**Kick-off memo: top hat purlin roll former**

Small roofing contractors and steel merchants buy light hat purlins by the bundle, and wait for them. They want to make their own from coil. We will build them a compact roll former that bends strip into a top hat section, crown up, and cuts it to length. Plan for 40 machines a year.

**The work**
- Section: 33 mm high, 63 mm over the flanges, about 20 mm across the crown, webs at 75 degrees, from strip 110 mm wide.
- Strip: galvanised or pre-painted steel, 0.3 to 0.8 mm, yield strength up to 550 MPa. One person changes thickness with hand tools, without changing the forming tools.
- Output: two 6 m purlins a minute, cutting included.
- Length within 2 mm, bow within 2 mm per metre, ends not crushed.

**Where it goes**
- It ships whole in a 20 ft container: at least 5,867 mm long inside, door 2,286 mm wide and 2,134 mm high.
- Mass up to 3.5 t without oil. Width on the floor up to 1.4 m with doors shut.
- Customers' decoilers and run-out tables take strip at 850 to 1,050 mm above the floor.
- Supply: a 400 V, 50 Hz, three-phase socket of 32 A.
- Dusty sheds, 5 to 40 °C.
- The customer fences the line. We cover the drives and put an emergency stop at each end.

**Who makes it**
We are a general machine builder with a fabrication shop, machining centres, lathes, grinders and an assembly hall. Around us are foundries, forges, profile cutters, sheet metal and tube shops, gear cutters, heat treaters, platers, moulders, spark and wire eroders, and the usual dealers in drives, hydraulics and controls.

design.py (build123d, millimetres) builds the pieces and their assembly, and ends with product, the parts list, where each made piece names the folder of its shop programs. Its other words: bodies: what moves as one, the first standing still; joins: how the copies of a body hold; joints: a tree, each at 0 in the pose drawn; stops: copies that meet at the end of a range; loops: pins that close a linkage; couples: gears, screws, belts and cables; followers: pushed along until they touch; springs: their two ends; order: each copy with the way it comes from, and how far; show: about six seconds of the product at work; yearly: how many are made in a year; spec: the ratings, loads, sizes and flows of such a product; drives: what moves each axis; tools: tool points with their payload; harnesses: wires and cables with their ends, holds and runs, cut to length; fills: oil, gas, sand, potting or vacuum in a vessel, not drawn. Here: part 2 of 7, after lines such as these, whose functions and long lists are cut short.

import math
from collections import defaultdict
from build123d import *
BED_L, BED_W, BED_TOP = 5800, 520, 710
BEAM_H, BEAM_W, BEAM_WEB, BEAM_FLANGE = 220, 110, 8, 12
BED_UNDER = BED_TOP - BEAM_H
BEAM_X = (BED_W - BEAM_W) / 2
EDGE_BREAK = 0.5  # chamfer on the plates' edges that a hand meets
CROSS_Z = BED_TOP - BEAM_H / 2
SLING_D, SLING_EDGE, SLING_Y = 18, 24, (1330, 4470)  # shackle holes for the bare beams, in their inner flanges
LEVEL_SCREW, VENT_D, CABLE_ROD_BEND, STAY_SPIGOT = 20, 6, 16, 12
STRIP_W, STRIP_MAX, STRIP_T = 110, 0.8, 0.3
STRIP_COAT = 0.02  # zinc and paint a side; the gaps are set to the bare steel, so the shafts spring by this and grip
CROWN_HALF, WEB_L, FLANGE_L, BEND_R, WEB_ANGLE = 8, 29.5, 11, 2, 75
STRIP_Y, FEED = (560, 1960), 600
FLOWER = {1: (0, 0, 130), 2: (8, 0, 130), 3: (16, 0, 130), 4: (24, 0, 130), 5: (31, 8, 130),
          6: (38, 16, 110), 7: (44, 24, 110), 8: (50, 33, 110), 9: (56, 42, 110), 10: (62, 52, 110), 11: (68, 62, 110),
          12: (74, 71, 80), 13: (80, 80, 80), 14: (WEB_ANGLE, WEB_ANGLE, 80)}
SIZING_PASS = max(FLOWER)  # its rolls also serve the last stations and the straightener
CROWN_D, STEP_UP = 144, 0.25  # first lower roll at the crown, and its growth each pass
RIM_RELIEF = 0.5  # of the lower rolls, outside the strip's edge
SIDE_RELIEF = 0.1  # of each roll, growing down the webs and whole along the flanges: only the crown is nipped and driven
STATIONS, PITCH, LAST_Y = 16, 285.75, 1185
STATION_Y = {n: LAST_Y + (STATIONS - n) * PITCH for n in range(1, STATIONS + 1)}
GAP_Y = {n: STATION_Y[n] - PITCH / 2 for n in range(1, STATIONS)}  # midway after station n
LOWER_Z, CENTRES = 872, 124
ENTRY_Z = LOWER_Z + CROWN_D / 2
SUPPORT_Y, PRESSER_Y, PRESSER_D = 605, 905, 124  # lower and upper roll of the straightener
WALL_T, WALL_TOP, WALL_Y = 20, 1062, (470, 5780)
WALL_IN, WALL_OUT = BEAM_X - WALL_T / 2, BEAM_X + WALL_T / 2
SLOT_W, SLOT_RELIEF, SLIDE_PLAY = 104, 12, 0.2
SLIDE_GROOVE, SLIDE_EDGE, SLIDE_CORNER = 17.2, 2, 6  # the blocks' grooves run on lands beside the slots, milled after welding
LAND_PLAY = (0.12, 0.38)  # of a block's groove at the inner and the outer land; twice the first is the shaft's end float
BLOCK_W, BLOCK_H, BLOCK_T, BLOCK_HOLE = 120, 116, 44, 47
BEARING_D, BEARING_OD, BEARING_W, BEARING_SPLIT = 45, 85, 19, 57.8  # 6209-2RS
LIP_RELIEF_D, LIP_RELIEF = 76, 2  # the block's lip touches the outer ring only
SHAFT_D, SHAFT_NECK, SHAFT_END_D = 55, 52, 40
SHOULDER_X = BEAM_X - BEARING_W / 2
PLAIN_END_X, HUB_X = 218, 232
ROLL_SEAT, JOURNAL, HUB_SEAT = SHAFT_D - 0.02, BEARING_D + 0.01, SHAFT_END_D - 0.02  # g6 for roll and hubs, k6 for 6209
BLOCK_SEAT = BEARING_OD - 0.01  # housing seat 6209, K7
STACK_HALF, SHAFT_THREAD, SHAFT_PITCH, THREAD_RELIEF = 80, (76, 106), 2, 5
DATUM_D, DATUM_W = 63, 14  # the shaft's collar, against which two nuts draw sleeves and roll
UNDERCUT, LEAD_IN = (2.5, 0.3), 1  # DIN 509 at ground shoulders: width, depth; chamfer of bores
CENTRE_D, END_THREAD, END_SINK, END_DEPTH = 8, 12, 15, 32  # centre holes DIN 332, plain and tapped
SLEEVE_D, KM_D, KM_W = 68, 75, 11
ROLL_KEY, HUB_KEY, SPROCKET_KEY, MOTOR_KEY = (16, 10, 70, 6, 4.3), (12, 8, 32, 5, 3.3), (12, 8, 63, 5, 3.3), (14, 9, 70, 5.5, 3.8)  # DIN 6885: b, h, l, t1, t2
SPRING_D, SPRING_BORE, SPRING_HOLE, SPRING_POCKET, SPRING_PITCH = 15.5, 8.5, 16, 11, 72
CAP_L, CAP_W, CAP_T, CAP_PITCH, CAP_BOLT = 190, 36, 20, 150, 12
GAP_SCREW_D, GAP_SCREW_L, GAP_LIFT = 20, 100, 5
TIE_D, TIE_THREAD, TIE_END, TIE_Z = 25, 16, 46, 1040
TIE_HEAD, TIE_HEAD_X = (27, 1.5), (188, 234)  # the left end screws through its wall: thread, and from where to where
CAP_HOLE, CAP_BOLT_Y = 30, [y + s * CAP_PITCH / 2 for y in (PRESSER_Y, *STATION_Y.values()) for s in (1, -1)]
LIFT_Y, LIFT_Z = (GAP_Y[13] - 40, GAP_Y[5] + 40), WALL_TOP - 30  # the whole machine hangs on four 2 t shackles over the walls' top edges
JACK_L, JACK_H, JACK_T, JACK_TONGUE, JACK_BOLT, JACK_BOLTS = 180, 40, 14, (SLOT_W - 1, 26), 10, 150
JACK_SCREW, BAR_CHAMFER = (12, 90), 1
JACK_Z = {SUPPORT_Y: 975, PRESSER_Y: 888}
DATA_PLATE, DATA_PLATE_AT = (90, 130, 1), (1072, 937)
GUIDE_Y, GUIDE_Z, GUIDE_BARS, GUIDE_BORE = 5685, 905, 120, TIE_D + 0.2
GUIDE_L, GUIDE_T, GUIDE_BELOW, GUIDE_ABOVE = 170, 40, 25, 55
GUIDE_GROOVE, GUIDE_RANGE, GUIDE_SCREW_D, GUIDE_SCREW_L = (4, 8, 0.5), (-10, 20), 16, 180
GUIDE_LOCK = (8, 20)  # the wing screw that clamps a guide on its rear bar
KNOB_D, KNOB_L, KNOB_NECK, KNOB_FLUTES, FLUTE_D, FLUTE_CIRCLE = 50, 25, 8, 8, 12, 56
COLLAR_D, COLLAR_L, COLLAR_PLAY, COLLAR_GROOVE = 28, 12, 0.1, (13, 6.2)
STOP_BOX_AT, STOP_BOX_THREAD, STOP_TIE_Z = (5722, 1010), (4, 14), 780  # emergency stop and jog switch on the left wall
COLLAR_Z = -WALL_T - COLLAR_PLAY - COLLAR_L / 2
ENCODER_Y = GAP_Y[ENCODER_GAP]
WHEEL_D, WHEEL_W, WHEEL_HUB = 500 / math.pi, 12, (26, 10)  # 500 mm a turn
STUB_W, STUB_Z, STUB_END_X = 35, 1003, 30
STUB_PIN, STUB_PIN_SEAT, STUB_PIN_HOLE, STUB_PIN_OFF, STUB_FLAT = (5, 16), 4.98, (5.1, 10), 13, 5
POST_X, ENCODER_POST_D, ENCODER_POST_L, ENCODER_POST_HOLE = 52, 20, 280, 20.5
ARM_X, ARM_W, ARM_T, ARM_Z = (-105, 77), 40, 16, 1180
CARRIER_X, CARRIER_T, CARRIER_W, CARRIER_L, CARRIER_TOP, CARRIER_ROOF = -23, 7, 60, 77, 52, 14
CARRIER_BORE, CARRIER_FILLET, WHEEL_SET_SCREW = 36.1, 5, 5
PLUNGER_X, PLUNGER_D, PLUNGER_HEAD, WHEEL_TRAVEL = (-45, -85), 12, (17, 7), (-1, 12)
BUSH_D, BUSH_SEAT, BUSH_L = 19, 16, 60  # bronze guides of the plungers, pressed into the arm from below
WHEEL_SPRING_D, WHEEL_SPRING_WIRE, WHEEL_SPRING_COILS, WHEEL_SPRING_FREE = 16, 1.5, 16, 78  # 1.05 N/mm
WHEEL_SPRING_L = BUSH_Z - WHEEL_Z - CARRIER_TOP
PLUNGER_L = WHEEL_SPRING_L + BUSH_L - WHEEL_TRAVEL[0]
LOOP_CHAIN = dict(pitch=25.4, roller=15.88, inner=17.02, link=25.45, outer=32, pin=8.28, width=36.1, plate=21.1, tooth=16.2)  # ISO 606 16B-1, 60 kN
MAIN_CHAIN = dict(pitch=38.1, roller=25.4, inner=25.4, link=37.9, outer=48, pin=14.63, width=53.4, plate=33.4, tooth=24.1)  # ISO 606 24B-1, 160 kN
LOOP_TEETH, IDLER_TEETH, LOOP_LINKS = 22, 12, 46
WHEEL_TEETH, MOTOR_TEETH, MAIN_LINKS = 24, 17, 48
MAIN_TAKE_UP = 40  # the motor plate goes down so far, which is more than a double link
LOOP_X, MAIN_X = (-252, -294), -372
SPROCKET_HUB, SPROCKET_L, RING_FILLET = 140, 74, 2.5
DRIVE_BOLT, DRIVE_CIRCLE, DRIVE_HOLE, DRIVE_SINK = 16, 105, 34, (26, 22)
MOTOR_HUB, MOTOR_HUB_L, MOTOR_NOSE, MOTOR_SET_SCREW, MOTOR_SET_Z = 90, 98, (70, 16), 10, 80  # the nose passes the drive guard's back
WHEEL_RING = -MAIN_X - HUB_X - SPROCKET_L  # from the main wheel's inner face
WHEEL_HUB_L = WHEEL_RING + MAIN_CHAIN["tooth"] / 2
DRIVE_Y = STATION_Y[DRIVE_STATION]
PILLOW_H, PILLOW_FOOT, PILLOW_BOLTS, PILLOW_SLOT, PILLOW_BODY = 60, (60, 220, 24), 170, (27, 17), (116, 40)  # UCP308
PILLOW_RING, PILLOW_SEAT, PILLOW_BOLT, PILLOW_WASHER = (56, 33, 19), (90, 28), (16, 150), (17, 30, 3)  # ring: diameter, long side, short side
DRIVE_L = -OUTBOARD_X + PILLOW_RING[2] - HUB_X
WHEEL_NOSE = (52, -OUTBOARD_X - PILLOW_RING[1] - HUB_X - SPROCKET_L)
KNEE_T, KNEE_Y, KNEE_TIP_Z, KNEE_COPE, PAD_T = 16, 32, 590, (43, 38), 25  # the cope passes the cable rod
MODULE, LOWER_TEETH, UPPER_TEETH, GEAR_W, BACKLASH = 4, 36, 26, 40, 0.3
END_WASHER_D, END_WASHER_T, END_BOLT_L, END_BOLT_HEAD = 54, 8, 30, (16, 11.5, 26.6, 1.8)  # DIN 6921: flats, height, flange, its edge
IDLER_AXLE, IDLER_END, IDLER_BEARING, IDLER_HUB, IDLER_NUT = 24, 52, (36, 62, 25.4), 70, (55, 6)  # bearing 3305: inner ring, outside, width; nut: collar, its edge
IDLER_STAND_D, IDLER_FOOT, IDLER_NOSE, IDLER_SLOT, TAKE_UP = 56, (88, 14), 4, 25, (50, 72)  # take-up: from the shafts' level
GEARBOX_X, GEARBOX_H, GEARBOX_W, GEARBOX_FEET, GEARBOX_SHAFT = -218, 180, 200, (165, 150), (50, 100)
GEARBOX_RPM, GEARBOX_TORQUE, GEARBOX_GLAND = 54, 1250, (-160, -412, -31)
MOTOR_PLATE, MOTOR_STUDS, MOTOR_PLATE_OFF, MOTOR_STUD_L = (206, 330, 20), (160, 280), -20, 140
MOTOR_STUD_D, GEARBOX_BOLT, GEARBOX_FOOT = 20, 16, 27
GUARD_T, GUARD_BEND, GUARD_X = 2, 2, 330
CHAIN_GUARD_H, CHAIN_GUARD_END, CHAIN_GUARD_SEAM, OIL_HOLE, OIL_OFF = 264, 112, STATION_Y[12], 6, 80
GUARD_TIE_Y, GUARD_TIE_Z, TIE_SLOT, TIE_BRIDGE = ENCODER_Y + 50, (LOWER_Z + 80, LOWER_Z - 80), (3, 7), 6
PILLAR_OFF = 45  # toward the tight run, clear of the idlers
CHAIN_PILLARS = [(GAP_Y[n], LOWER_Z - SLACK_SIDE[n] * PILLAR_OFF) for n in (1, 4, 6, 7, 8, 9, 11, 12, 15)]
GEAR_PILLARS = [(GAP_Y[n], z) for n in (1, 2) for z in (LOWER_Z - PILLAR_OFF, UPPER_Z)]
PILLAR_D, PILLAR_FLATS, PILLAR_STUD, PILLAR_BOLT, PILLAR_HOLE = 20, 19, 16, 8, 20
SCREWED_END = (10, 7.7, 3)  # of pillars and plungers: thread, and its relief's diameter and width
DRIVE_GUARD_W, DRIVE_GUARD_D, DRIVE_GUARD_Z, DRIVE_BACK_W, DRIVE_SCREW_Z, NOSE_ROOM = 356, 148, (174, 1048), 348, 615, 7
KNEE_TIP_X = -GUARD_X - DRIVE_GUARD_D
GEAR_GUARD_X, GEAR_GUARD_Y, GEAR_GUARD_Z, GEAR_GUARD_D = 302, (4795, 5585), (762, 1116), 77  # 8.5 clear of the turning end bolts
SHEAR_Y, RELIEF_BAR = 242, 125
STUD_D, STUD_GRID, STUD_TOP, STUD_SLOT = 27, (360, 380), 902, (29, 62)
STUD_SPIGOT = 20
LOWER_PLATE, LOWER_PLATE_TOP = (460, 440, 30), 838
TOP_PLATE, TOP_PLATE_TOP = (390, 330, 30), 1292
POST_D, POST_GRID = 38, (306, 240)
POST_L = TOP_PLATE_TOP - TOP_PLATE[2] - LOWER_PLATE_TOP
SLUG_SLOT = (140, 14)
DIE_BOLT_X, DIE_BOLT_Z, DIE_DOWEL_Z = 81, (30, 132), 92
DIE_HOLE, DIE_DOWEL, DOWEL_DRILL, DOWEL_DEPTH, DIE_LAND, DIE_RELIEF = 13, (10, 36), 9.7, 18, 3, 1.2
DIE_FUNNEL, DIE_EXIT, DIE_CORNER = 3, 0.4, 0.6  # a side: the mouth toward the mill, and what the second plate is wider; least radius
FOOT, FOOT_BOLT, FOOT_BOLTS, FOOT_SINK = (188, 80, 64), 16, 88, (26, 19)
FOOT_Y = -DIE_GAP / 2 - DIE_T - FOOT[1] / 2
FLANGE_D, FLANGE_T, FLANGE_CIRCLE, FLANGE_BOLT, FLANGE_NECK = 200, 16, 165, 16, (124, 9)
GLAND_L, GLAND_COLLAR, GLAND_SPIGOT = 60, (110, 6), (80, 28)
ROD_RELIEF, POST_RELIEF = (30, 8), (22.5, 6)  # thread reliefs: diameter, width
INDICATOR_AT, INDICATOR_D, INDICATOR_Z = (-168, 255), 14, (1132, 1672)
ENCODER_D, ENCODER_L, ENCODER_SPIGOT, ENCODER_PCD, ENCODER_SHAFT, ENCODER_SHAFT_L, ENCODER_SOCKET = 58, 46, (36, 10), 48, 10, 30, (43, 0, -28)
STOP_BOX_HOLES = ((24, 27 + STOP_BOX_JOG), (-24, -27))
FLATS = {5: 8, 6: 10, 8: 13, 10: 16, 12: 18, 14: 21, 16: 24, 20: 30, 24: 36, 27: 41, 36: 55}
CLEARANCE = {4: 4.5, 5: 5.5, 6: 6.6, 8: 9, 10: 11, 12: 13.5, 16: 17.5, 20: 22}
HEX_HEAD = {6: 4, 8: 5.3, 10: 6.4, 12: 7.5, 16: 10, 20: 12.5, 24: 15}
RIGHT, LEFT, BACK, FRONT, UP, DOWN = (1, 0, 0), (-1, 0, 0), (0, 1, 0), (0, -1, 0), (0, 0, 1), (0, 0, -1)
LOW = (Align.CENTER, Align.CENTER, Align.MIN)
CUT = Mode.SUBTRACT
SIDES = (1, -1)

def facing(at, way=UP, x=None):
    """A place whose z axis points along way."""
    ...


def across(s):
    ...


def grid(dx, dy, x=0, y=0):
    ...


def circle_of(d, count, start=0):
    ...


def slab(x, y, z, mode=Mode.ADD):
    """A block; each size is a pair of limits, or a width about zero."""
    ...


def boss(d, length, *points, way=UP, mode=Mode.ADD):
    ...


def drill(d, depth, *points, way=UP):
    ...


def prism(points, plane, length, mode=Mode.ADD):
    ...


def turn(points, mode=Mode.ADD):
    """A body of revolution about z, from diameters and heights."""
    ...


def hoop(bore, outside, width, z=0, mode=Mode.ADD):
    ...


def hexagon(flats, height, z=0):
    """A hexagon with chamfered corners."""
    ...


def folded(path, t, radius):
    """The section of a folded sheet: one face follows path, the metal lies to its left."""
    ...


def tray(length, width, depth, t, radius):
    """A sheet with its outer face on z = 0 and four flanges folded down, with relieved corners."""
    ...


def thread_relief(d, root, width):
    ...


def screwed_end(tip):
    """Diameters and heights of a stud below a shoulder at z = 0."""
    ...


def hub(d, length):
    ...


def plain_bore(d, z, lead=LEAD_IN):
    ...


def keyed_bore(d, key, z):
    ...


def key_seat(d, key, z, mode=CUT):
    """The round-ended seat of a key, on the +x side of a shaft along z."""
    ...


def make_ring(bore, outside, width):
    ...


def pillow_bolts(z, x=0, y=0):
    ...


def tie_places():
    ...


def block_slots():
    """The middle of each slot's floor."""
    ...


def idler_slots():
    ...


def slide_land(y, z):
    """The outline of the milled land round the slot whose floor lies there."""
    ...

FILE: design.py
def wall_holes(side):
    """Places by size: tie rods, guide screw, threads for jack bars and pillars, the reliefs in the slots' corners, and shackles."""
    return {**({TIE_THREAD + 0.5: [*tie_places(), (ENCODER_Y, STUB_Z)]} if side > 0 else {TIE_HEAD[0]: tie_places()}),
            GUIDE_SCREW_D + 0.1: [(GUIDE_Y, GUIDE_Z)],
            JACK_BOLT: [(y + s * JACK_BOLTS / 2, z) for y, z in JACK_Z.items() for s in SIDES] + (GEAR_PILLARS if side > 0 else CHAIN_PILLARS),
            SLOT_RELIEF: [(y + s * (SLOT_W / 2 - 3), z + 3) for y, z in block_slots() for s in SIDES],
            SLING_D: [(y, LIFT_Z) for y in LIFT_Y]}


def land_face(side, face):
    """The x of the lands on a wall's face toward +x or -x."""
    return face * (SLIDE_GROOVE / 2 - LAND_PLAY[face == side])


def stop_box_screws():
    return [(STOP_BOX_AT[0] - v, STOP_BOX_AT[1] - u) for u, v in STOP_BOX_HOLES]


def side_wall(side):
    """A slotted wall; its origin lies on the bed's top, in the wall's middle plane, at y = 0."""
    top, slots = WALL_TOP - BED_TOP, block_slots()
    with BuildPart() as wall:
        slab(WALL_T, WALL_Y, (0, top))
        chamfer(wall.edges().filter_by(Plane.YZ).filter_by_position(Axis.Z, 1, top), EDGE_BREAK)
        with BuildSketch(Plane.YZ):
            with Locations(*[(y, z - BED_TOP) for y, z in slots]):
                Rectangle(SLOT_W, top, align=(Align.CENTER, Align.MIN))
            for d, places in wall_holes(side).items():
                with Locations(*[(y, z - BED_TOP) for y, z in places]):
                    Circle(d / 2)
            if side < 0:
                with Locations(*[(y, z - BED_TOP) for y, z in idler_slots()]):
                    SlotCenterToCenter(TAKE_UP[1] - TAKE_UP[0], IDLER_SLOT, rotation=90)
        extrude(amount=WALL_T / 2, both=True, mode=CUT)
        with BuildPart(mode=Mode.PRIVATE) as land:
            prism(slide_land(0, slots[0][1]), Plane.YZ, WALL_T)
        with Locations(*[(x, y, 0) for y, _ in slots for x in (land_face(side, 1), land_face(side, -1) - WALL_T)]):
            add(land.part, mode=CUT)
        drill(CAP_BOLT, CAP_HOLE, *[(0, y, top) for y in CAP_BOLT_Y], way=DOWN)
        if side > 0:
            drill(STUB_PIN_SEAT, WALL_T, (-WALL_T / 2, ENCODER_Y, STUB_Z - STUB_PIN_OFF - BED_TOP), way=RIGHT)
        else:
            drill(*STOP_BOX_THREAD, *[(-WALL_T / 2, y, z - BED_TOP) for y, z in stop_box_screws()], way=RIGHT)
    return wall.part


def make_right_wall():
    return side_wall(1)


def make_left_wall():
    return side_wall(-1)


def make_tie_rod():
    """It is screwed in through the left wall until its shoulder meets the right one, so it strains neither and comes out again."""
    end, head, (neck, back) = WALL_IN + TIE_END, TIE_HEAD[0], TIE_HEAD_X
    with BuildPart() as rod:
        turn([(0, -back), (head - 2, -back), (head, 1 - back), (head, -neck), (TIE_D, 1 - neck), (TIE_D, WALL_IN), (TIE_THREAD, WALL_IN), (TIE_THREAD, end - 1.5), (TIE_THREAD - 3, end), (0, end)])
    return rod.part


def make_bearing_block():
    """z points out of the mill, the spring pockets lie at +y."""
    face, seat = BLOCK_T / 2, BLOCK_SEAT
    with BuildPart() as block:
        Box(BLOCK_W, BLOCK_H, BLOCK_T)
        chamfer(block.edges().filter_by(Axis.Z), 2)
        for s in SIDES:
            slab((s * (SLOT_W - SLIDE_PLAY) / 2, s * BLOCK_W), BLOCK_H, SLIDE_GROOVE, CUT)
        turn([(0, -face), (seat + 2, -face), (seat, 1 - face), (seat, BEARING_W / 2), (LIP_RELIEF_D, BEARING_W / 2),
              (LIP_RELIEF_D, BEARING_W / 2 + LIP_RELIEF), (BLOCK_HOLE, BEARING_W / 2 + LIP_RELIEF), (BLOCK_HOLE, face), (0, face)], CUT)
        drill(SPRING_HOLE, SPRING_POCKET, *[(s * SPRING_PITCH / 2, BLOCK_H / 2, 0) for s in SIDES], way=FRONT)
    return block.part


def undercut(d, shoulder):
    width, depth = UNDERCUT
    return [(d - 2 * depth, shoulder), (d - 2 * depth, shoulder + width), (d, shoulder + width)]


def centre_hole(mouth, bore, end):
    return [(mouth, end), (bore, end - (mouth - bore) / 2 / math.tan(math.radians(30)))]


def hub_key(side):
    """The key of a sprocket on the left or a gear on the right, and how far its middle lies from the hub's shoulder."""
    return (HUB_KEY, GEAR_W / 2) if side > 0 else (SPROCKET_KEY, SPROCKET_L / 2)


def roll_shaft(left_hub, right_hub):
    """A roll shaft along z, with its collar on the left, its thread on the right, and a keyed end for a hub of the given length on either side."""
    (start, stop), (width, depth), collar = SHAFT_THREAD, UNDERCUT, STACK_HALF + DATUM_W
    halves = ([(ROLL_SEAT, STACK_HALF - width), (ROLL_SEAT - 2 * depth, STACK_HALF - width), (ROLL_SEAT - 2 * depth, STACK_HALF), (DATUM_D, STACK_HALF),
               (DATUM_D, collar), (SHAFT_NECK, collar + (DATUM_D - SHAFT_NECK) / 2)],
              [(ROLL_SEAT, start - THREAD_RELIEF), (SHAFT_NECK, start - THREAD_RELIEF), (SHAFT_NECK, start), (SHAFT_D, start), (SHAFT_D, stop), (SHAFT_NECK, stop + 1.5)])
    for half, length in zip(halves, (left_hub, right_hub)):
        half += [(SHAFT_NECK, SHOULDER_X), *undercut(JOURNAL, SHOULDER_X)]
        if length:
            end = HUB_X + length - 1
            half += [(JOURNAL, HUB_X - 1), (JOURNAL - 0.6, HUB_X), *undercut(HUB_SEAT, HUB_X), (HUB_SEAT, end - 1), (HUB_SEAT - 2, end),
                     *centre_hole(END_SINK, END_THREAD, end), (END_THREAD, end - END_DEPTH), (0, end - END_DEPTH)]
        else:
            half += [(JOURNAL, PLAIN_END_X - 2), (JOURNAL - 2, PLAIN_END_X), *centre_hole(CENTRE_D, 0, PLAIN_END_X)]
    with BuildPart() as shaft:
        turn([(d, -z) for d, z in halves[0][::-1]] + halves[1])
        key_seat(SHAFT_D, ROLL_KEY, 0)
        for s, length in ((-1, left_hub), (1, right_hub)):
            if length:
                key, middle = hub_key(s)
                key_seat(SHAFT_END_D, key, s * (HUB_X + middle))
    return shaft.part


def make_idle_shaft():
    return roll_shaft(0, 0)


def make_upper_gear_shaft():
    return roll_shaft(0, GEAR_W)


def make_lower_shaft():
    return roll_shaft(SPROCKET_L, 0)


def make_lower_gear_shaft():
    return roll_shaft(SPROCKET_L, GEAR_W)


def make_drive_shaft():
    return roll_shaft(DRIVE_L, 0)


def bend_arc(centre, radius, start, end):
    """Three points of a bend between two angles from the vertical; a face that lies beyond the centre keeps a small radius."""
    ways = [Vector(math.sin(angle), math.cos(angle)) for angle in (start, (start + end) / 2, end)]
    kept = max(radius, DIE_CORNER)
    return [centre + ways[1] * ((radius - kept) / math.cos((end - start) / 2)) + way * kept for way in ways]


def hat_face(web, flange, lift, beyond=0, ease=0):
    """One half of the face that lies lift above the strip's underside, from the crown's middle outward; from the web's foot on it lies ease higher.

    Lines are two points and arcs three: (across, height above the crown's underside)."""
    a, b = math.radians(web), math.radians(web - flange)
    normal = lambda angle: Vector(math.sin(angle), math.cos(angle))
    along = lambda angle: Vector(math.cos(angle), -math.sin(angle))
    neutral, outer = BEND_R + STRIP_MAX / 2, BEND_R + STRIP_MAX
    web_l = WEB_L + neutral * math.radians(WEB_ANGLE - web)
    flange_l = FLANGE_L + neutral * math.radians(WEB_ANGLE - flange) + beyond
    if not web:
        return [[Vector(0, lift), Vector(CROWN_HALF + web_l + flange_l, lift)]]
    crown = bend_arc(Vector(CROWN_HALF, -BEND_R), BEND_R + lift, 0, a)
    parts = [[Vector(0, lift), crown[0]], crown]
    if not flange:
        return parts + [[crown[2], crown[2] + along(a) * (web_l + flange_l) + normal(a) * ease]]
    centre = crown[2] + along(a) * web_l + normal(a) * (outer - lift)
    foot = bend_arc(centre, outer - lift - ease, a + math.pi, b + math.pi)
    return parts + [[crown[2], foot[0]], foot, [foot[2], foot[2] + along(b) * flange_l]]


def draw_hat(parts, lay):
    """Draws both halves of such a face; lay puts a point into the sketch."""
    crown = parts[0][1]
    Line(lay(-crown.X, crown.Y), lay(crown.X, crown.Y))
    for s in SIDES:
        for points in parts[1:]:
            (Line if len(points) == 2 else ThreePointArc)(*[lay(s * p.X, p.Y) for p in points])


def hat_section(plane, below, above, beyond=0):
    faces = [hat_face(WEB_ANGLE, WEB_ANGLE, lift, beyond) for lift in (below, above)]
    with BuildSketch(plane) as section:
        with BuildLine():
            for face in faces:
                draw_hat(face, lambda u, v: (u, v))
            for s in SIDES:
                Line(*[(s * face[-1][1].X, face[-1][1].Y) for face in faces])
        make_face()
    return section.sketch


def forming_roll(number, lift, radius_at):
    """The rolls of a pair nip the crown, where they run at the strip's speed, and only guide webs and flanges; outside its edge their rims stay apart."""
    web, flange, width = FLOWER[number]
    face = hat_face(web, flange, lift, 3, SIDE_RELIEF if lift else -SIDE_RELIEF)
    edge = face[-1][1]
    rim = radius_at(edge.Y if lift else edge.Y - RIM_RELIEF)
    ramp = [] if lift else [(rim, edge.X + 1)]
    with BuildPart() as roll:
        with BuildSketch(Plane.XZ):
            with BuildLine():
                draw_hat(face, lambda u, v: (radius_at(v), u))
                side = [(radius_at(edge.Y), edge.X), *ramp, (rim, width / 2 - 1), (rim - 1, width / 2), (0, width / 2)]
                Polyline(*side, *[(r, -z) for r, z in side[::-1]])
            make_face()
        revolve(axis=Axis.Z)
        keyed_bore(SHAFT_D, ROLL_KEY, (-width / 2, width / 2))
    return roll.part


def crown_radius(number):
    return (CROWN_D + (number - 1) * STEP_UP) / 2


def make_lower_roll(number):
    return forming_roll(number, 0, lambda height: crown_radius(number) + height)


def make_upper_roll(number):
    return forming_roll(number, STRIP_MAX, lambda height: CENTRES + STRIP_MAX - STRIP_T - crown_radius(number) - height)


def make_presser_roll():
    """The sizing contour, turned down so that it bears on the crown and the top of the webs."""
    half = FLOWER[SIZING_PASS][2] / 2
    side = [(PRESSER_D, half - LEAD_IN), (PRESSER_D - 2 * LEAD_IN, half), (0, half)]
    with BuildPart() as roll:
        add(make_upper_roll(SIZING_PASS))
        turn([(d, -z) for d, z in side[::-1]] + side, Mode.INTERSECT)
    return roll.part


def make_sleeve(roll_width):
    length = STACK_HALF - roll_width / 2
    with BuildPart() as sleeve:
        turn([(SHAFT_D + 0.2, 0), (SLEEVE_D - 1, 0), (SLEEVE_D, 0.5), (SLEEVE_D, length - 0.5), (SLEEVE_D - 1, length), (SHAFT_D + 0.2, length)])
    return sleeve.part


def make_purlin():
    with BuildPart() as purlin:
        extrude(hat_section(Plane.XZ, -STRIP_COAT, STRIP_T + STRIP_COAT), STRIP_Y[1] - STRIP_Y[0], dir=BACK)
    return purlin.part


def make_cap_bar():
    with BuildPart() as bar:
        slab(CAP_W, CAP_L, (0, CAP_T))
        chamfer(bar.edges().group_by(Axis.Z)[-1], BAR_CHAMFER)
        drill(GAP_SCREW_D, CAP_T)
        drill(CLEARANCE[CAP_BOLT], CAP_T, *[(0, s * CAP_PITCH / 2, 0) for s in SIDES])
    return bar.part


def make_jack_bar():
    """z = 0 lies on the wall's outer face; the tongue fills the slot and carries the jack screw."""
    with BuildPart() as bar:
        slab(JACK_H, JACK_L, (0, JACK_T))
        chamfer(bar.edges().group_by(Axis.Z)[-1], BAR_CHAMFER)
        slab(JACK_H, JACK_TONGUE[0], (-JACK_TONGUE[1], 0))
        drill(CLEARANCE[JACK_BOLT], JACK_T, *[(0, s * JACK_BOLTS / 2, 0) for s in SIDES])
        drill(JACK_SCREW[0], JACK_H, (-JACK_H / 2, 0, -WALL_T / 2), way=RIGHT)
    return bar.part


def make_data_plate():
    with BuildPart() as plate:
        slab(DATA_PLATE[1], DATA_PLATE[0], (0, DATA_PLATE[2]))
        fillet(plate.edges().filter_by(Axis.Z), 3)
    return plate.part


def guide_groove():
    """The groove for the strip's edge, flared at both ends."""
    ledge, end = GUIDE_Z - ENTRY_Z, GUIDE_L / 2
    flank = [(ledge + 2, end), (ledge, end - 20), (ledge, 20 - end), (ledge + 2, -end)]
    return flank + [(2 * ledge - GUIDE_GROOVE[0] - x, y) for x, y in flank[::-1]]


def make_entry_guide():
    """z points out of the mill from the face toward the strip, -x is up."""
    with BuildPart() as guide:
        slab((-GUIDE_ABOVE, GUIDE_BELOW), GUIDE_L, (0, GUIDE_T))
        chamfer(guide.edges().filter_by(Axis.Z), 3)
        prism(guide_groove(), Plane.XY, GUIDE_GROOVE[1], CUT)
        fillet(guide.edges().filter_by_position(Axis.Z, GUIDE_GROOVE[1] - 0.1, GUIDE_GROOVE[1] + 0.1).filter_by(Axis.X, reverse=True), GUIDE_GROOVE[2])
        drill(GUIDE_BORE, GUIDE_T, *[(0, s * GUIDE_BARS / 2, 0) for s in SIDES])
        drill(GUIDE_SCREW_D, GUIDE_T)
        for s in SIDES:
            drill(GUIDE_LOCK[0], (GUIDE_L - GUIDE_BARS) / 2, (0, s * GUIDE_L / 2, GUIDE_T / 2), way=(0, -s, 0))
    return guide.part


def make_guide_screw():
    d, tip = GUIDE_SCREW_D, -GUIDE_SCREW_L
    with BuildPart() as screw:
        turn([(0, tip), (d - 3, tip), (d, tip + 1.5), (d, 0), (COLLAR_D, 0), (COLLAR_D, KNOB_NECK), (KNOB_D - 3, KNOB_NECK), (KNOB_D, KNOB_NECK + 1.5),
              (KNOB_D, KNOB_L - 1.5), (KNOB_D - 3, KNOB_L), (0, KNOB_L)])
        hoop(COLLAR_GROOVE[0], d, COLLAR_GROOVE[1], COLLAR_Z - COLLAR_GROOVE[1] / 2, CUT)  # takes the tip of the collar's set screw
        drill(FLUTE_D, KNOB_L, *[(x, y, 0) for x, y in circle_of(FLUTE_CIRCLE, KNOB_FLUTES)])
    return screw.part


# ---------------------------------------------------------------- Measuring wheel

def make_encoder_stub():
    with BuildPart() as stub:
        turn([(0, STUB_END_X), (STUB_W, STUB_END_X), (STUB_W, WALL_IN), (TIE_THREAD, WALL_IN), (TIE_THREAD, WALL_IN + TIE_END - 1.5), (TIE_THREAD - 3, WALL_IN + TIE_END), (0, WALL_IN + TIE_END)])
        slab((-STUB_W, STUB_FLAT - STUB_W / 2), STUB_W, (STUB_END_X, 2 * POST_X - STUB_END_X), CUT)  # seat of the lock nut
        drill(ENCODER_POST_D, STUB_W, (-STUB_W / 2, 0, POST_X), way=RIGHT)
        drill(*STUB_PIN_HOLE, (STUB_PIN_OFF, 0, WALL_IN), way=DOWN)
    return stub.part


def make_encoder_arm():
    with BuildPart() as arm:
        slab(ARM_X, ARM_W, (0, ARM_T))
        chamfer(arm.edges().filter_by(Axis.Z), 3)
        drill(ENCODER_POST_HOLE, ARM_T, (POST_X, 0, 0))
        drill(BUSH_SEAT, ARM_T, *[(x, 0, 0) for x in PLUNGER_X])
    return arm.part


def make_plunger_bush():
    seat, shoulder = BUSH_SEAT + 0.04, BUSH_L - ARM_T
    with BuildPart() as bush:
        turn([(0, 0), (BUSH_D, 0), (BUSH_D, shoulder), (seat, shoulder), (seat, BUSH_L - 0.5), (seat - 1, BUSH_L), (0, BUSH_L)])
        drill(PLUNGER_D, BUSH_L)
    return bush.part


def make_encoder_carrier():
    """An angle about the encoder's axis; x = 0 is its face toward the wheel."""
    under = CARRIER_TOP - CARRIER_ROOF
    with BuildPart() as carrier:
        prism([(0, -32), (0, CARRIER_TOP), (-CARRIER_L, CARRIER_TOP), (-CARRIER_L, under), (-CARRIER_T, under, CARRIER_FILLET), (-CARRIER_T, -32)], Plane.XZ.offset(-CARRIER_W / 2), CARRIER_W)
        drill(CARRIER_BORE, CARRIER_T, way=LEFT)  # encoder 58 mount
        drill(CLEARANCE[4], CARRIER_T, *[(0, y, z) for y, z in circle_of(ENCODER_PCD, 3, -90)], way=LEFT)
        drill(SCREWED_END[0], CARRIER_ROOF, *[(x - CARRIER_X, 0, under) for x in PLUNGER_X])
    return carrier.part


def make_wheel_plunger():
    d, tip = PLUNGER_D - 0.1, 1 - CARRIER_ROOF
    with BuildPart() as plunger:
        turn([*screwed_end(tip), (d, 0), (d, PLUNGER_L), (0, PLUNGER_L)])
        hexagon(*PLUNGER_HEAD, PLUNGER_L)
    return plunger.part


def make_wheel_spring():
    return make_ring(WHEEL_SPRING_D - 2 * WHEEL_SPRING_WIRE, WHEEL_SPRING_D, WHEEL_SPRING_L)


def make_measuring_wheel():
    half, (hub_d, hub_l), rim = WHEEL_W / 2, WHEEL_HUB, WHEEL_D - 16
    with BuildPart() as wheel:
        turn([(ENCODER_SHAFT, -half - hub_l), (hub_d, -half - hub_l), (hub_d, -half), (WHEEL_D - 1, -half), (WHEEL_D, 0.5 - half), (WHEEL_D, half - 0.5), (WHEEL_D - 1, half),
              (rim, half), (rim - 12, 0), (ENCODER_SHAFT, 0)])
        drill(WHEEL_SET_SCREW, hub_d / 2, (0, 0, -half - hub_l / 2), way=LEFT)
    return wheel.part


# ---------------------------------------------------------------- Chains, sprockets and gears

def pitch_radius(chain, teeth):
    return chain["pitch"] / 2 / math.sin(math.pi / teeth)


def chain_centres(chain, teeth, links):
    """The distance between two sprockets at which a chain of so many links is taut."""
    centres = chain["pitch"] * links / 2
    for _ in range(8):
        lean = math.asin((pitch_radius(chain, teeth[0]) - pitch_radius(chain, teeth[1])) / centres)
        centres = (links - sum(teeth) / 2 - (teeth[0] - teeth[1]) * lean / math.pi) * chain["pitch"] / 2 / math.cos(lean)
    return centres


MOTOR_Z = LOWER_Z - chain_centres(MAIN_CHAIN, (WHEEL_TEETH, MOTOR_TEETH), MAIN_LINKS)


LOOP_R, IDLER_R = [pitch_radius(LOOP_CHAIN, n) for n in (LOOP_TEETH, IDLER_TEETH)]


def idler_setting():
    """How far from the shafts' level the idler takes up a new loop, and the slope of the two runs beside it."""
    slope, reach, pitch = math.radians(30), LOOP_R + IDLER_R, LOOP_CHAIN["pitch"]
    for _ in range(20):
        off = (reach - PITCH / 2 * math.sin(slope)) / math.cos(slope)
        run = PITCH / 2 * math.cos(slope) - off * math.sin(slope)
        slope += (LOOP_LINKS - LOOP_TEETH - (PITCH + 2 * run) / pitch - (LOOP_TEETH + IDLER_TEETH) * slope / math.pi) / 5
    return off, math.degrees(slope)


IDLER_OFF, IDLER_SLOPE = idler_setting()


def roller_chain(chain, pins):
    """A closed chain through these pins, taken clockwise; its links are one body"""
    edges = {1: [], -1: []}
    for before, pin, after in zip(pins[-1:] + pins, pins, pins[1:] + pins[:1]):
        for s, edge in edges.items():
            edge.append(pin + (after - before).normalized().rotate(Axis.Z, 90) * (s * chain["plate"] / 2))
            edge.append((pin + after) / 2 + (after - pin).normalized().rotate(Axis.Z, 90) * (s * 0.38 * chain["plate"]))
    with BuildPart() as loop:
        with BuildSketch(Plane.XY.offset(chain["inner"] / 2), Plane.XY.offset(-chain["outer"] / 2)):
            Polygon(*edges[1][::-1], align=None)
            Polygon(*edges[-1][::-1], align=None, mode=CUT)
        extrude(amount=(chain["outer"] - chain["inner"]) / 2, dir=UP)
        boss(chain["roller"], chain["inner"], *[(p.X, p.Y, -chain["inner"] / 2) for p in pins])
    return loop.part


def make_main_chain():
    """It runs round the main wheel at the origin and the motor's sprocket along +x."""
    chain, teeth, links, centres = MAIN_CHAIN, (WHEEL_TEETH, MOTOR_TEETH), MAIN_LINKS, LOWER_Z - MOTOR_Z
    r1, r2 = [pitch_radius(chain, n) for n in teeth]
    lean = math.degrees(math.asin((r1 - r2) / centres))
    wrap, run = teeth[0] * (90 + lean) / 360, centres * math.cos(math.radians(lean)) / chain["pitch"]
    pins = []
    for k in range(links // 2 + 1):
        if k <= wrap:
            pins.append(Vector(-r1, 0).rotate(Axis.Z, -k * 360 / teeth[0]))
        elif k <= wrap + run:
            pins.append(Vector((k - wrap) * chain["pitch"], r1).rotate(Axis.Z, -lean))
        else:
            pins.append(Vector(centres, 0) + Vector(r2, 0).rotate(Axis.Z, (links / 2 - k) * 360 / teeth[1]))
    return roller_chain(chain, pins + [Vector(p.X, -p.Y) for p in pins[-2:0:-1]])


def make_station_chain():
    """It joins two sprockets on x; the idler bends its slack run in from +y. All sprockets stand in one phase, and the free runs share the rest"""
    pitch, wheel, idler = LOOP_CHAIN["pitch"], Vector(-PITCH / 2, 0), Vector(0, IDLER_OFF)
    tight, wrap, hug = round(PITCH / pitch), LOOP_TEETH * (180 + IDLER_SLOPE) / 360, IDLER_TEETH * IDLER_SLOPE / 360
    pins = [wheel + Vector(k * PITCH / tight, -LOOP_R) for k in range(tight // 2, 0, -1)]
    for k in range(LOOP_LINKS // 2 - len(pins) - 3):
        pins.append(wheel + (Vector(0, -LOOP_R).rotate(Axis.Z, -k * 360 / LOOP_TEETH) if k <= wrap else Vector((k - wrap) * pitch, LOOP_R).rotate(Axis.Z, -IDLER_SLOPE)))
    pins += [idler + Vector((hug - k) * pitch, -IDLER_R).rotate(Axis.Z, -IDLER_SLOPE) for k in (2.5, 1.5)]
    pins.append(idler + Vector(0, -IDLER_R).rotate(Axis.Z, -180 / IDLER_TEETH))
    return roller_chain(LOOP_CHAIN, pins + [Vector(-p.X, p.Y) for p in pins[::-1]])


def tooth_gap(chain, teeth):
    """The gap toward +x: where the roller's seat meets the flank, the radius of its floor, and the flank's end."""
    radius, seat, spread = pitch_radius(chain, teeth), 0.505 * chain["roller"] + 0.1, math.radians(65 - 45 / teeth)
    start = Vector(radius - seat * math.cos(spread), seat * math.sin(spread))
    return start, radius - seat, start + Vector(math.sin(spread), math.cos(spread)) * (0.42 * chain["pitch"])

def tooth_ring(chain, teeth, z, hub_d=0):
    """A disc of ISO 606 teeth centred on z, with a gap toward +x and fillets to its hub."""
    tip, half = round(pitch_radius(chain, teeth) + 0.22 * chain["pitch"]), chain["tooth"] / 2
    root, taper = tip - 0.5 * chain["pitch"], 0.1 * chain["pitch"]
    start, floor, end = tooth_gap(chain, teeth)
    blend = half + RING_FILLET + 0.2
    side = [(2 * tip, half - taper), (2 * root, half)] + ([(hub_d, half, RING_FILLET), (hub_d, blend), (0, blend)] if hub_d else [(0, half)])
    with BuildPart(mode=Mode.PRIVATE) as ring:
        turn([(d, z - h, *r) for d, h, *r in side[::-1]] + [(d, z + h, *r) for d, h, *r in side])
        with BuildSketch(mode=Mode.PRIVATE) as gap:
            with BuildLine():
                ThreePointArc(start, (floor, 0), (start.X, -start.Y))
                Polyline(start, end, (tip + 3, 0), (end.X, -end.Y), (start.X, -start.Y))
            make_face()
        with BuildSketch(Plane.XY.offset(z)):
            with PolarLocations(0, teeth):
                add(gap.sketch)
        extrude(amount=half, both=True, mode=CUT)
    add(ring.part)


def make_station_sprocket():
    with BuildPart() as sprocket:
        hub(SPROCKET_HUB, SPROCKET_L)
        for x in LOOP_X:
            tooth_ring(LOOP_CHAIN, LOOP_TEETH, -x - HUB_X, SPROCKET_HUB)
        keyed_bore(SHAFT_END_D, HUB_KEY, (0, SPROCKET_L))
    return sprocket.part


def drive_bolts(z):
    return [(x, y, z) for x, y in circle_of(DRIVE_CIRCLE, 6, 30)]


def make_drive_sprocket():
    """The main wheel is bolted to its face, so that the mill's torque bypasses the key."""
    with BuildPart() as sprocket:
        add(make_station_sprocket())
        drill(DRIVE_BOLT, DRIVE_HOLE, *drive_bolts(SPROCKET_L), way=DOWN)
    return sprocket.part


def make_main_wheel():
    """It is centred by the shaft; its nose meets the outboard bearing's inner ring."""
    with BuildPart() as wheel:
        hub(SPROCKET_HUB, WHEEL_HUB_L + 2 * RING_FILLET)
        hub(*WHEEL_NOSE)
        tooth_ring(MAIN_CHAIN, WHEEL_TEETH, WHEEL_RING, SPROCKET_HUB)
        turn([(WHEEL_NOSE[0], WHEEL_HUB_L, RING_FILLET), (2 * SPROCKET_HUB, WHEEL_HUB_L), (2 * SPROCKET_HUB, WHEEL_NOSE[1]), WHEEL_NOSE], CUT)
        plain_bore(SHAFT_END_D, (0, WHEEL_NOSE[1]))
        with Locations(*drive_bolts(WHEEL_HUB_L)):
            CounterBoreHole(CLEARANCE[DRIVE_BOLT] / 2, DRIVE_SINK[0] / 2, DRIVE_SINK[1])
    return wheel.part


def make_pillow_block():
    """UCP308, about its shaft along x."""
    (width, length, foot), (d, body), (seat_d, seat_w) = PILLOW_FOOT, PILLOW_BODY, PILLOW_SEAT
    with BuildPart() as housing:
        slab(width, length, (-PILLOW_H, foot - PILLOW_H))
        fillet(housing.edges().filter_by(Axis.Z), 10)
        slab(body, d, (-PILLOW_H, 0))
        boss(d, body, (-body / 2, 0, 0), way=RIGHT)
        boss(8, d / 2 + 12)  # grease nipple
        with BuildSketch():
            with Locations(*pillow_bolts(0)):
                SlotOverall(*PILLOW_SLOT, rotation=90)
        extrude(amount=-PILLOW_H, mode=CUT)
        for s in SIDES:
            drill(seat_d, width, (s * seat_w / 2, 0, 0), way=across(s))
        drill(PILLOW_RING[0] + 0.1, width, (-width / 2, 0, 0), way=RIGHT)
    return housing.part


def make_pillow_ring():
    d, long, short = PILLOW_RING
    with BuildPart() as ring:
        hoop(SHAFT_END_D, d, long + short, -long)
    return ring.part


def make_idler_sprocket():
    ring, outer, width = IDLER_BEARING
    with BuildPart() as idler:
        tooth_ring(LOOP_CHAIN, IDLER_TEETH, 0)
        boss(IDLER_HUB, width, (0, 0, -width / 2))
        drill(ring + 0.1, width, (0, 0, -width / 2))
        for way in (UP, DOWN):
            drill(outer, width, (0, 0, way[2] * (width / 2 - 1)), way=way)  # the seals lie below the rings' faces
    return idler.part


def idler_stand_length(chain_x):
    return -chain_x - WALL_OUT - IDLER_BEARING[2] / 2


def idler_stand(chain_x):
    """Its wide foot bridges the wall's slot, and bears the pull of the tight run when the mill is reversed."""
    (foot_d, foot_t), nose_d, top = IDLER_FOOT, IDLER_BEARING[0], idler_stand_length(chain_x)
    with BuildPart() as stand:
        turn([(IDLER_SLOT, 0), (foot_d, 0), (foot_d, foot_t - LEAD_IN), (foot_d - 2 * LEAD_IN, foot_t), (IDLER_STAND_D, foot_t, RING_FILLET),
              (IDLER_STAND_D, top - IDLER_NOSE), (nose_d, top), (IDLER_SLOT, top)])
    return stand.part


def make_short_idler_stand():
    return idler_stand(LOOP_X[0])


def make_long_idler_stand():
    return idler_stand(LOOP_X[1])


def make_idler_axle(chain_x):
    """The set's bolt with the bearing's inner ring; z = 0 is the wall's outer face."""
    d, (ring, _, width), low = IDLER_AXLE, IDLER_BEARING, idler_stand_length(chain_x)
    with BuildPart() as axle:
        turn([(0, -IDLER_END), (d, -IDLER_END), (d, low), (ring, low), (ring, low + width), (0, low + width)])
        hexagon(FLATS[d], HEX_HEAD[d], low + width)
    return axle.part


GEARBOX_SHOULDER = GEARBOX_X - GEARBOX_W / 2 - 6


def make_motor_sprocket():
    d, (nose_d, nose_l) = GEARBOX_SHAFT[0], MOTOR_NOSE
    with BuildPart() as sprocket:
        hub(MOTOR_HUB, MOTOR_HUB_L)
        turn([(nose_d, 0), (2 * MOTOR_HUB, 0), (2 * MOTOR_HUB, nose_l), (nose_d, nose_l, RING_FILLET)], CUT)
        tooth_ring(MAIN_CHAIN, MOTOR_TEETH, GEARBOX_SHOULDER - MAIN_X, MOTOR_HUB)
        keyed_bore(d, MOTOR_KEY, (0, MOTOR_HUB_L))
        drill(MOTOR_SET_SCREW, d, (0, 0, MOTOR_SET_Z), way=LEFT)
    return sprocket.part


def spur_gear(teeth, first_tooth):
    pitch_r, pressure = MODULE * teeth / 2, math.radians(20)
    base, (tip, form, foot, root) = pitch_r * math.cos(pressure), [pitch_r + k * MODULE for k in (1, -0.75, -1, -1.25)]
    involute = lambda r: math.tan(math.acos(base / r)) - math.acos(base / r)
    half = lambda r: (math.pi * MODULE - BACKLASH) / (4 * pitch_r) + involute(pitch_r) - involute(r)
    hob_tip = (math.pi * MODULE + BACKLASH) / 4 - (pitch_r - root) * math.tan(pressure)
    hobbed = lambda r: math.pi / teeth - math.acos(root / r) + (math.sqrt(r * r - root * root) - hob_tip) / pitch_r
    land = hobbed(root) + 0.15 * MODULE / pitch_r
    polar = lambda r, angle: (r * math.cos(angle), r * math.sin(angle))
    with BuildPart() as gear:
        with BuildSketch():
            with BuildLine():
                for k in range(teeth):
                    middle = (k + first_tooth) * 2 * math.pi / teeth
                    for s in SIDES:
                        ThreePointArc(*[polar(r, middle + s * a) for r, a in ((root, land), (root + 0.15, hobbed(root)), (foot, hobbed(foot)))])
                        Line(polar(foot, middle + s * hobbed(foot)), polar(form, middle + s * half(form)))
                        ThreePointArc(*[polar(r, middle + s * half(r)) for r in (form, pitch_r, tip)])
                    ThreePointArc(*[polar(tip, middle + s * half(tip)) for s in (-1, 0, 1)])
                    ThreePointArc(*[polar(root, middle + a) for a in (land, math.pi / teeth, 2 * math.pi / teeth - land)])
            make_face()
        extrude(amount=GEAR_W, dir=UP)
        keyed_bore(SHAFT_END_D, HUB_KEY, (0, GEAR_W))
    return gear.part


def make_lower_gear():
    return spur_gear(LOWER_TEETH, 0)


def make_upper_gear():
    return spur_gear(UPPER_TEETH, 0.5)


def make_end_washer():
    return make_ring(13, END_WASHER_D, END_WASHER_T)


def make_motor_plate():
    with BuildPart() as plate:
        slab(*MOTOR_PLATE[:2], (0, MOTOR_PLATE[2]))
        fillet(plate.edges().filter_by(Axis.Z), 10)
        drill(CLEARANCE[MOTOR_STUD_D], MOTOR_PLATE[2], *[(x, y, 0) for x, y in grid(*MOTOR_STUDS)])
        drill(GEARBOX_BOLT, MOTOR_PLATE[2], *[(x, y, 0) for x, y in grid(*GEARBOX_FEET)])
    return plate.part


def make_gear_motor_case():
    """A foot-mounted helical-bevel unit about its output axis x, with a 132 frame motor toward -y."""
    drop, flange, fins, cowl, end = -31, -202, -250, -510, -630
    with BuildPart() as case:
        slab(GEARBOX_W, (MOTOR_PLATE_OFF - 105, MOTOR_PLATE_OFF + 105), (-GEARBOX_H, GEARBOX_FOOT - GEARBOX_H))
        drill(CLEARANCE[GEARBOX_BOLT], GEARBOX_FOOT, *[(x, y, -GEARBOX_H) for x, y in grid(*GEARBOX_FEET, 0, MOTOR_PLATE_OFF)])
        prism([(-115, -160), (80, -160), (112, -60, 40), (112, 108, 60), (-120, 108, 40), (flange + 12, 60), (flange + 12, -110)], Plane.YZ.offset(-62), 124)
        boss(130, GEARBOX_W, (-GEARBOX_W / 2, 0, 0), way=RIGHT)
        boss(16, 16, (0, -60, 108))  # breather
        boss(200, 14, (0, flange + 14, drop), way=FRONT)
        boss(230, flange - cowl, (0, flange, drop), way=FRONT)
        with BuildSketch(Plane.XZ.offset(-fins)):
            with Locations((0, drop)):
                with PolarLocations(119, 24):
                    Rectangle(20, 5)
        extrude(amount=fins - cowl)
        boss(260, cowl - end, (0, cowl, drop), way=FRONT)
        fillet(case.edges().group_by(Axis.Y)[0], 14)
        slab((-188, -100), (fins - 20, fins - 140), (drop - 60, drop + 60))  # terminal box
        boss(26, 22, GEARBOX_GLAND, way=BACK)
        drill(GEARBOX_SHAFT[0] + 10.2, GEARBOX_W - 20, (-GEARBOX_W / 2, 0, 0), way=RIGHT)
    return case.part


def make_gear_motor_shaft():
    d, length = GEARBOX_SHAFT
    with BuildPart() as shaft:
        turn([(0, 16 - GEARBOX_W), (d + 10, 16 - GEARBOX_W), (d + 10, 0), (d, 0), (d, length - 1.5), (d - 3, length), (0, length)])
        key_seat(d, MOTOR_KEY, length / 2 - 8, Mode.ADD)
    return shaft.part


# ---------------------------------------------------------------- Guards

DRIVE_GUARD_H = DRIVE_GUARD_Z[1] - DRIVE_GUARD_Z[0]
DRIVE_GUARD_MID = sum(DRIVE_GUARD_Z) / 2


def screwed_pillar(guard_x):
    length = guard_x - GUARD_T - WALL_OUT
    with BuildPart() as pillar:
        prism(circle_of(PILLAR_FLATS / math.cos(math.pi / 6), 6), Plane.XY, length)
        turn([*screwed_end(-PILLAR_STUD), (0, 0)])
        drill(PILLAR_BOLT, PILLAR_HOLE, (0, 0, length), way=DOWN)
    return pillar.part


def make_chain_guard_pillar():
    return screwed_pillar(GUARD_X)


def make_gear_guard_pillar():
    return screwed_pillar(GEAR_GUARD_X)


def make_guard_stay():
    length = GUARD_X - BEAM_X - BEAM_WEB / 2
    with BuildPart() as stay:
        boss(PILLAR_D, length)
        boss(STAY_SPIGOT - 0.05, BEAM_WEB, way=DOWN)
        drill(PILLAR_BOLT, PILLAR_HOLE, (0, 0, length), way=DOWN)
    return stay.part


def chain_guard(*ends):
    """A channel over the station chains; y = 0 is the drive station, x = 0 its outer face."""
    depth, half, span = GUARD_X - WALL_OUT - 1, CHAIN_GUARD_H / 2, [y - DRIVE_Y for y in ends]
    with BuildPart() as guard:
        prism(folded([(depth, half), (0, half), (0, -half), (depth, -half)], GUARD_T, GUARD_BEND), Plane.XZ.offset(-span[1]), span[1] - span[0])
        with Locations(*[(depth, y - DRIVE_Y, half) for y in STATION_Y.values()]):
            Box(BLOCK_T - WALL_T + 4, BLOCK_W + 6, 4 * GUARD_T, mode=CUT)  # notches round the upper blocks
        drill(SPROCKET_HUB + 10, GUARD_T, way=RIGHT)
        drill(CLEARANCE[PILLAR_BOLT], GUARD_T, *[(0, y - DRIVE_Y, z - LOWER_Z) for y, z in CHAIN_PILLARS], way=RIGHT)
        drill(OIL_HOLE, GUARD_T, *[(GUARD_X + LOOP_X[n % 2], y + OIL_OFF - DRIVE_Y, half) for n, y in GAP_Y.items()], way=DOWN)
        with Locations(*[(0, GUARD_TIE_Y + s * (TIE_BRIDGE + TIE_SLOT[0]) / 2 - DRIVE_Y, z - LOWER_Z) for z in GUARD_TIE_Z for s in SIDES]):
            Box(4 * GUARD_T, *TIE_SLOT, mode=CUT)  # ties of the encoder's cable
    return guard.part


def make_front_chain_guard():
    return chain_guard(LAST_Y - CHAIN_GUARD_END, CHAIN_GUARD_SEAM - 1)


def make_middle_chain_guard():
    return chain_guard(CHAIN_GUARD_SEAM, DRIVE_Y - DRIVE_BACK_W / 2 - 1)


def make_centre_chain_guard():
    """Only this length lies behind the main drive; the others come off by their own bolts."""
    return chain_guard(DRIVE_Y - DRIVE_BACK_W / 2, DRIVE_Y + DRIVE_BACK_W / 2)


def make_rear_chain_guard():
    return chain_guard(DRIVE_Y + DRIVE_BACK_W / 2 + 1, STATION_Y[1] + CHAIN_GUARD_END)


def make_chain_guard_end():
    depth, half = GUARD_X - WALL_OUT - 1, CHAIN_GUARD_H / 2 - GUARD_T
    with BuildPart() as end:
        prism([(depth, half), (GUARD_T, half, GUARD_BEND), (GUARD_T, -half, GUARD_BEND), (depth, -half)], Plane.XZ.offset(-GUARD_T / 2), GUARD_T)
    return end.part


def make_drive_guard_back():
    """One half, with x down from the middle and y away from the joint; the other is the same, turned over. Each slides aside and lifts out behind the main chain."""
    face, down = -GUARD_T / 2, lambda z: DRIVE_GUARD_MID - z
    with BuildPart() as back:
        slab(DRIVE_GUARD_H, (0, DRIVE_BACK_W / 2), GUARD_T)
        fillet(back.edges().filter_by(Axis.Z).group_by(Axis.Y)[-1], 8)
        drill(SPROCKET_HUB + 10, GUARD_T, (down(LOWER_Z), 0, face))
        with BuildSketch():
            with Locations((down(MOTOR_Z - MAIN_TAKE_UP / 2), 0)):
                SlotCenterToCenter(MAIN_TAKE_UP, MOTOR_NOSE[0] + 2 * NOSE_ROOM)  # the motor's sprocket sinks in it as the chain is tightened
        extrude(amount=GUARD_T, both=True, mode=CUT)
        slab((down(BED_TOP + 2), down(BED_UNDER + 40)), 2 * KNEE_Y + KNEE_T + 4, GUARD_T, CUT)
        drill(CLEARANCE[PILLAR_BOLT], GUARD_T, *[(down(z), PITCH / 2, face) for z in (LOWER_Z + PILLAR_OFF, LOWER_Z - PILLAR_OFF, CROSS_Z)])
    return back.part


def make_drive_guard():
    with BuildPart() as guard:
        tray(DRIVE_GUARD_H, DRIVE_GUARD_W, DRIVE_GUARD_D, GUARD_T, GUARD_BEND)
        drill(CLEARANCE[PILLAR_BOLT], GUARD_T, *[(DRIVE_GUARD_MID - DRIVE_SCREW_Z, s * KNEE_Y, 0) for s in SIDES], way=DOWN)
        drill(OIL_HOLE, GUARD_T, *[(-DRIVE_GUARD_H / 2, 0, KNEE_TIP_X - GUARD_T - MAIN_X + s * MAIN_CHAIN["link"] / 2) for s in SIDES], way=RIGHT)  # over each row of link plates
    return guard.part


def make_gear_guard():
    with BuildPart() as guard:
        tray(GEAR_GUARD_Z[1] - GEAR_GUARD_Z[0], GEAR_GUARD_Y[1] - GEAR_GUARD_Y[0], GEAR_GUARD_D, GUARD_T, GUARD_BEND)
        drill(CLEARANCE[PILLAR_BOLT], GUARD_T, *[(sum(GEAR_GUARD_Z) / 2 - z, y - sum(GEAR_GUARD_Y) / 2, 0) for y, z in GEAR_PILLARS], way=DOWN)
    return guard.part


def make_gear_guard_back():
    """It closes the guard above the wall."""
    with BuildPart() as back:
        slab((0, GEAR_GUARD_Z[1] - GUARD_T - WALL_TOP), GEAR_GUARD_Y[1] - GEAR_GUARD_Y[0] - 2 * GUARD_T, (0, GUARD_T))
    return back.part


# ---------------------------------------------------------------- Shear

def make_shear_stud():
    length = STUD_TOP - BED_TOP
    with BuildPart() as stud:
        turn([(0, -BEAM_FLANGE), (STUD_SPIGOT - 0.05, -BEAM_FLANGE), (STUD_SPIGOT - 0.05, 0), (STUD_D, 0), (STUD_D, length - 2), (STUD_D - 4, length), (0, length)])
    return stud.part


def make_lower_plate():
    t = LOWER_PLATE[2]
    with BuildPart() as plate:
        slab(*LOWER_PLATE[:2], (0, t))
        chamfer(plate.edges().filter_by(Axis.Z), 3)
        chamfer(plate.edges().filter_by(Plane.XY), BAR_CHAMFER)
        with BuildSketch():
            with Locations(*grid(*STUD_GRID)):
                SlotOverall(STUD_SLOT[1], STUD_SLOT[0])
            SlotOverall(SLUG_SLOT[0] + SLUG_SLOT[1], SLUG_SLOT[1])
        extrude(amount=t, mode=CUT)
        drill(STUD_D, t, *[(x, y, 0) for x, y in grid(*POST_GRID)])
        drill(FOOT_BOLT, t, *[(s * FOOT_BOLTS / 2, FOOT_Y, 0) for s in SIDES])
    return plate.part


def top_plate_holes():
    return {CLEARANCE[FLANGE_BOLT]: circle_of(FLANGE_CIRCLE, 4, 45), INDICATOR_D + 2: [(INDICATOR_AT[0], INDICATOR_AT[1] - SHEAR_Y)], STUD_D + 1: grid(*POST_GRID)}


def make_top_plate():
    t = TOP_PLATE[2]
    with BuildPart() as plate:
        slab(*TOP_PLATE[:2], (0, t))
        chamfer(plate.edges().filter_by(Axis.Z), 3)
        chamfer(plate.edges().filter_by(Plane.XY), BAR_CHAMFER)
        drill(GLAND_SPIGOT[0], t)
        for d, places in top_plate_holes().items():
            drill(d, t, *[(x, y, 0) for x, y in places])
    return plate.part


def make_shear_post():
    foot, top = 2 - LOWER_PLATE[2], POST_L + TOP_PLATE[2] + 29
    with BuildPart() as post:
        turn([(0, foot), (STUD_D - 4, foot), (STUD_D, foot + 2), *thread_relief(STUD_D, *POST_RELIEF), (POST_D, 0), (POST_D, POST_L),
              (STUD_D, POST_L), (STUD_D, top - 2), (STUD_D - 4, top), (0, top)])
    return post.part


def die_holes(sides, y, depth, seat, seat_depth):
    drill(DIE_HOLE, depth, *[(s * DIE_BOLT_X, y, z) for s in sides for z in DIE_BOLT_Z], way=BACK)
    drill(seat, seat_depth, *[(s * DIE_BOLT_X, y, DIE_DOWEL_Z) for s in sides], way=BACK)
    with Locations(*[facing((s * DIE_BOLT_X, y + seat_depth, DIE_DOWEL_Z), BACK) for s in sides]):
        Cone(DOWEL_DRILL / 2, 0, 0.3 * DOWEL_DRILL, align=LOW, mode=CUT)
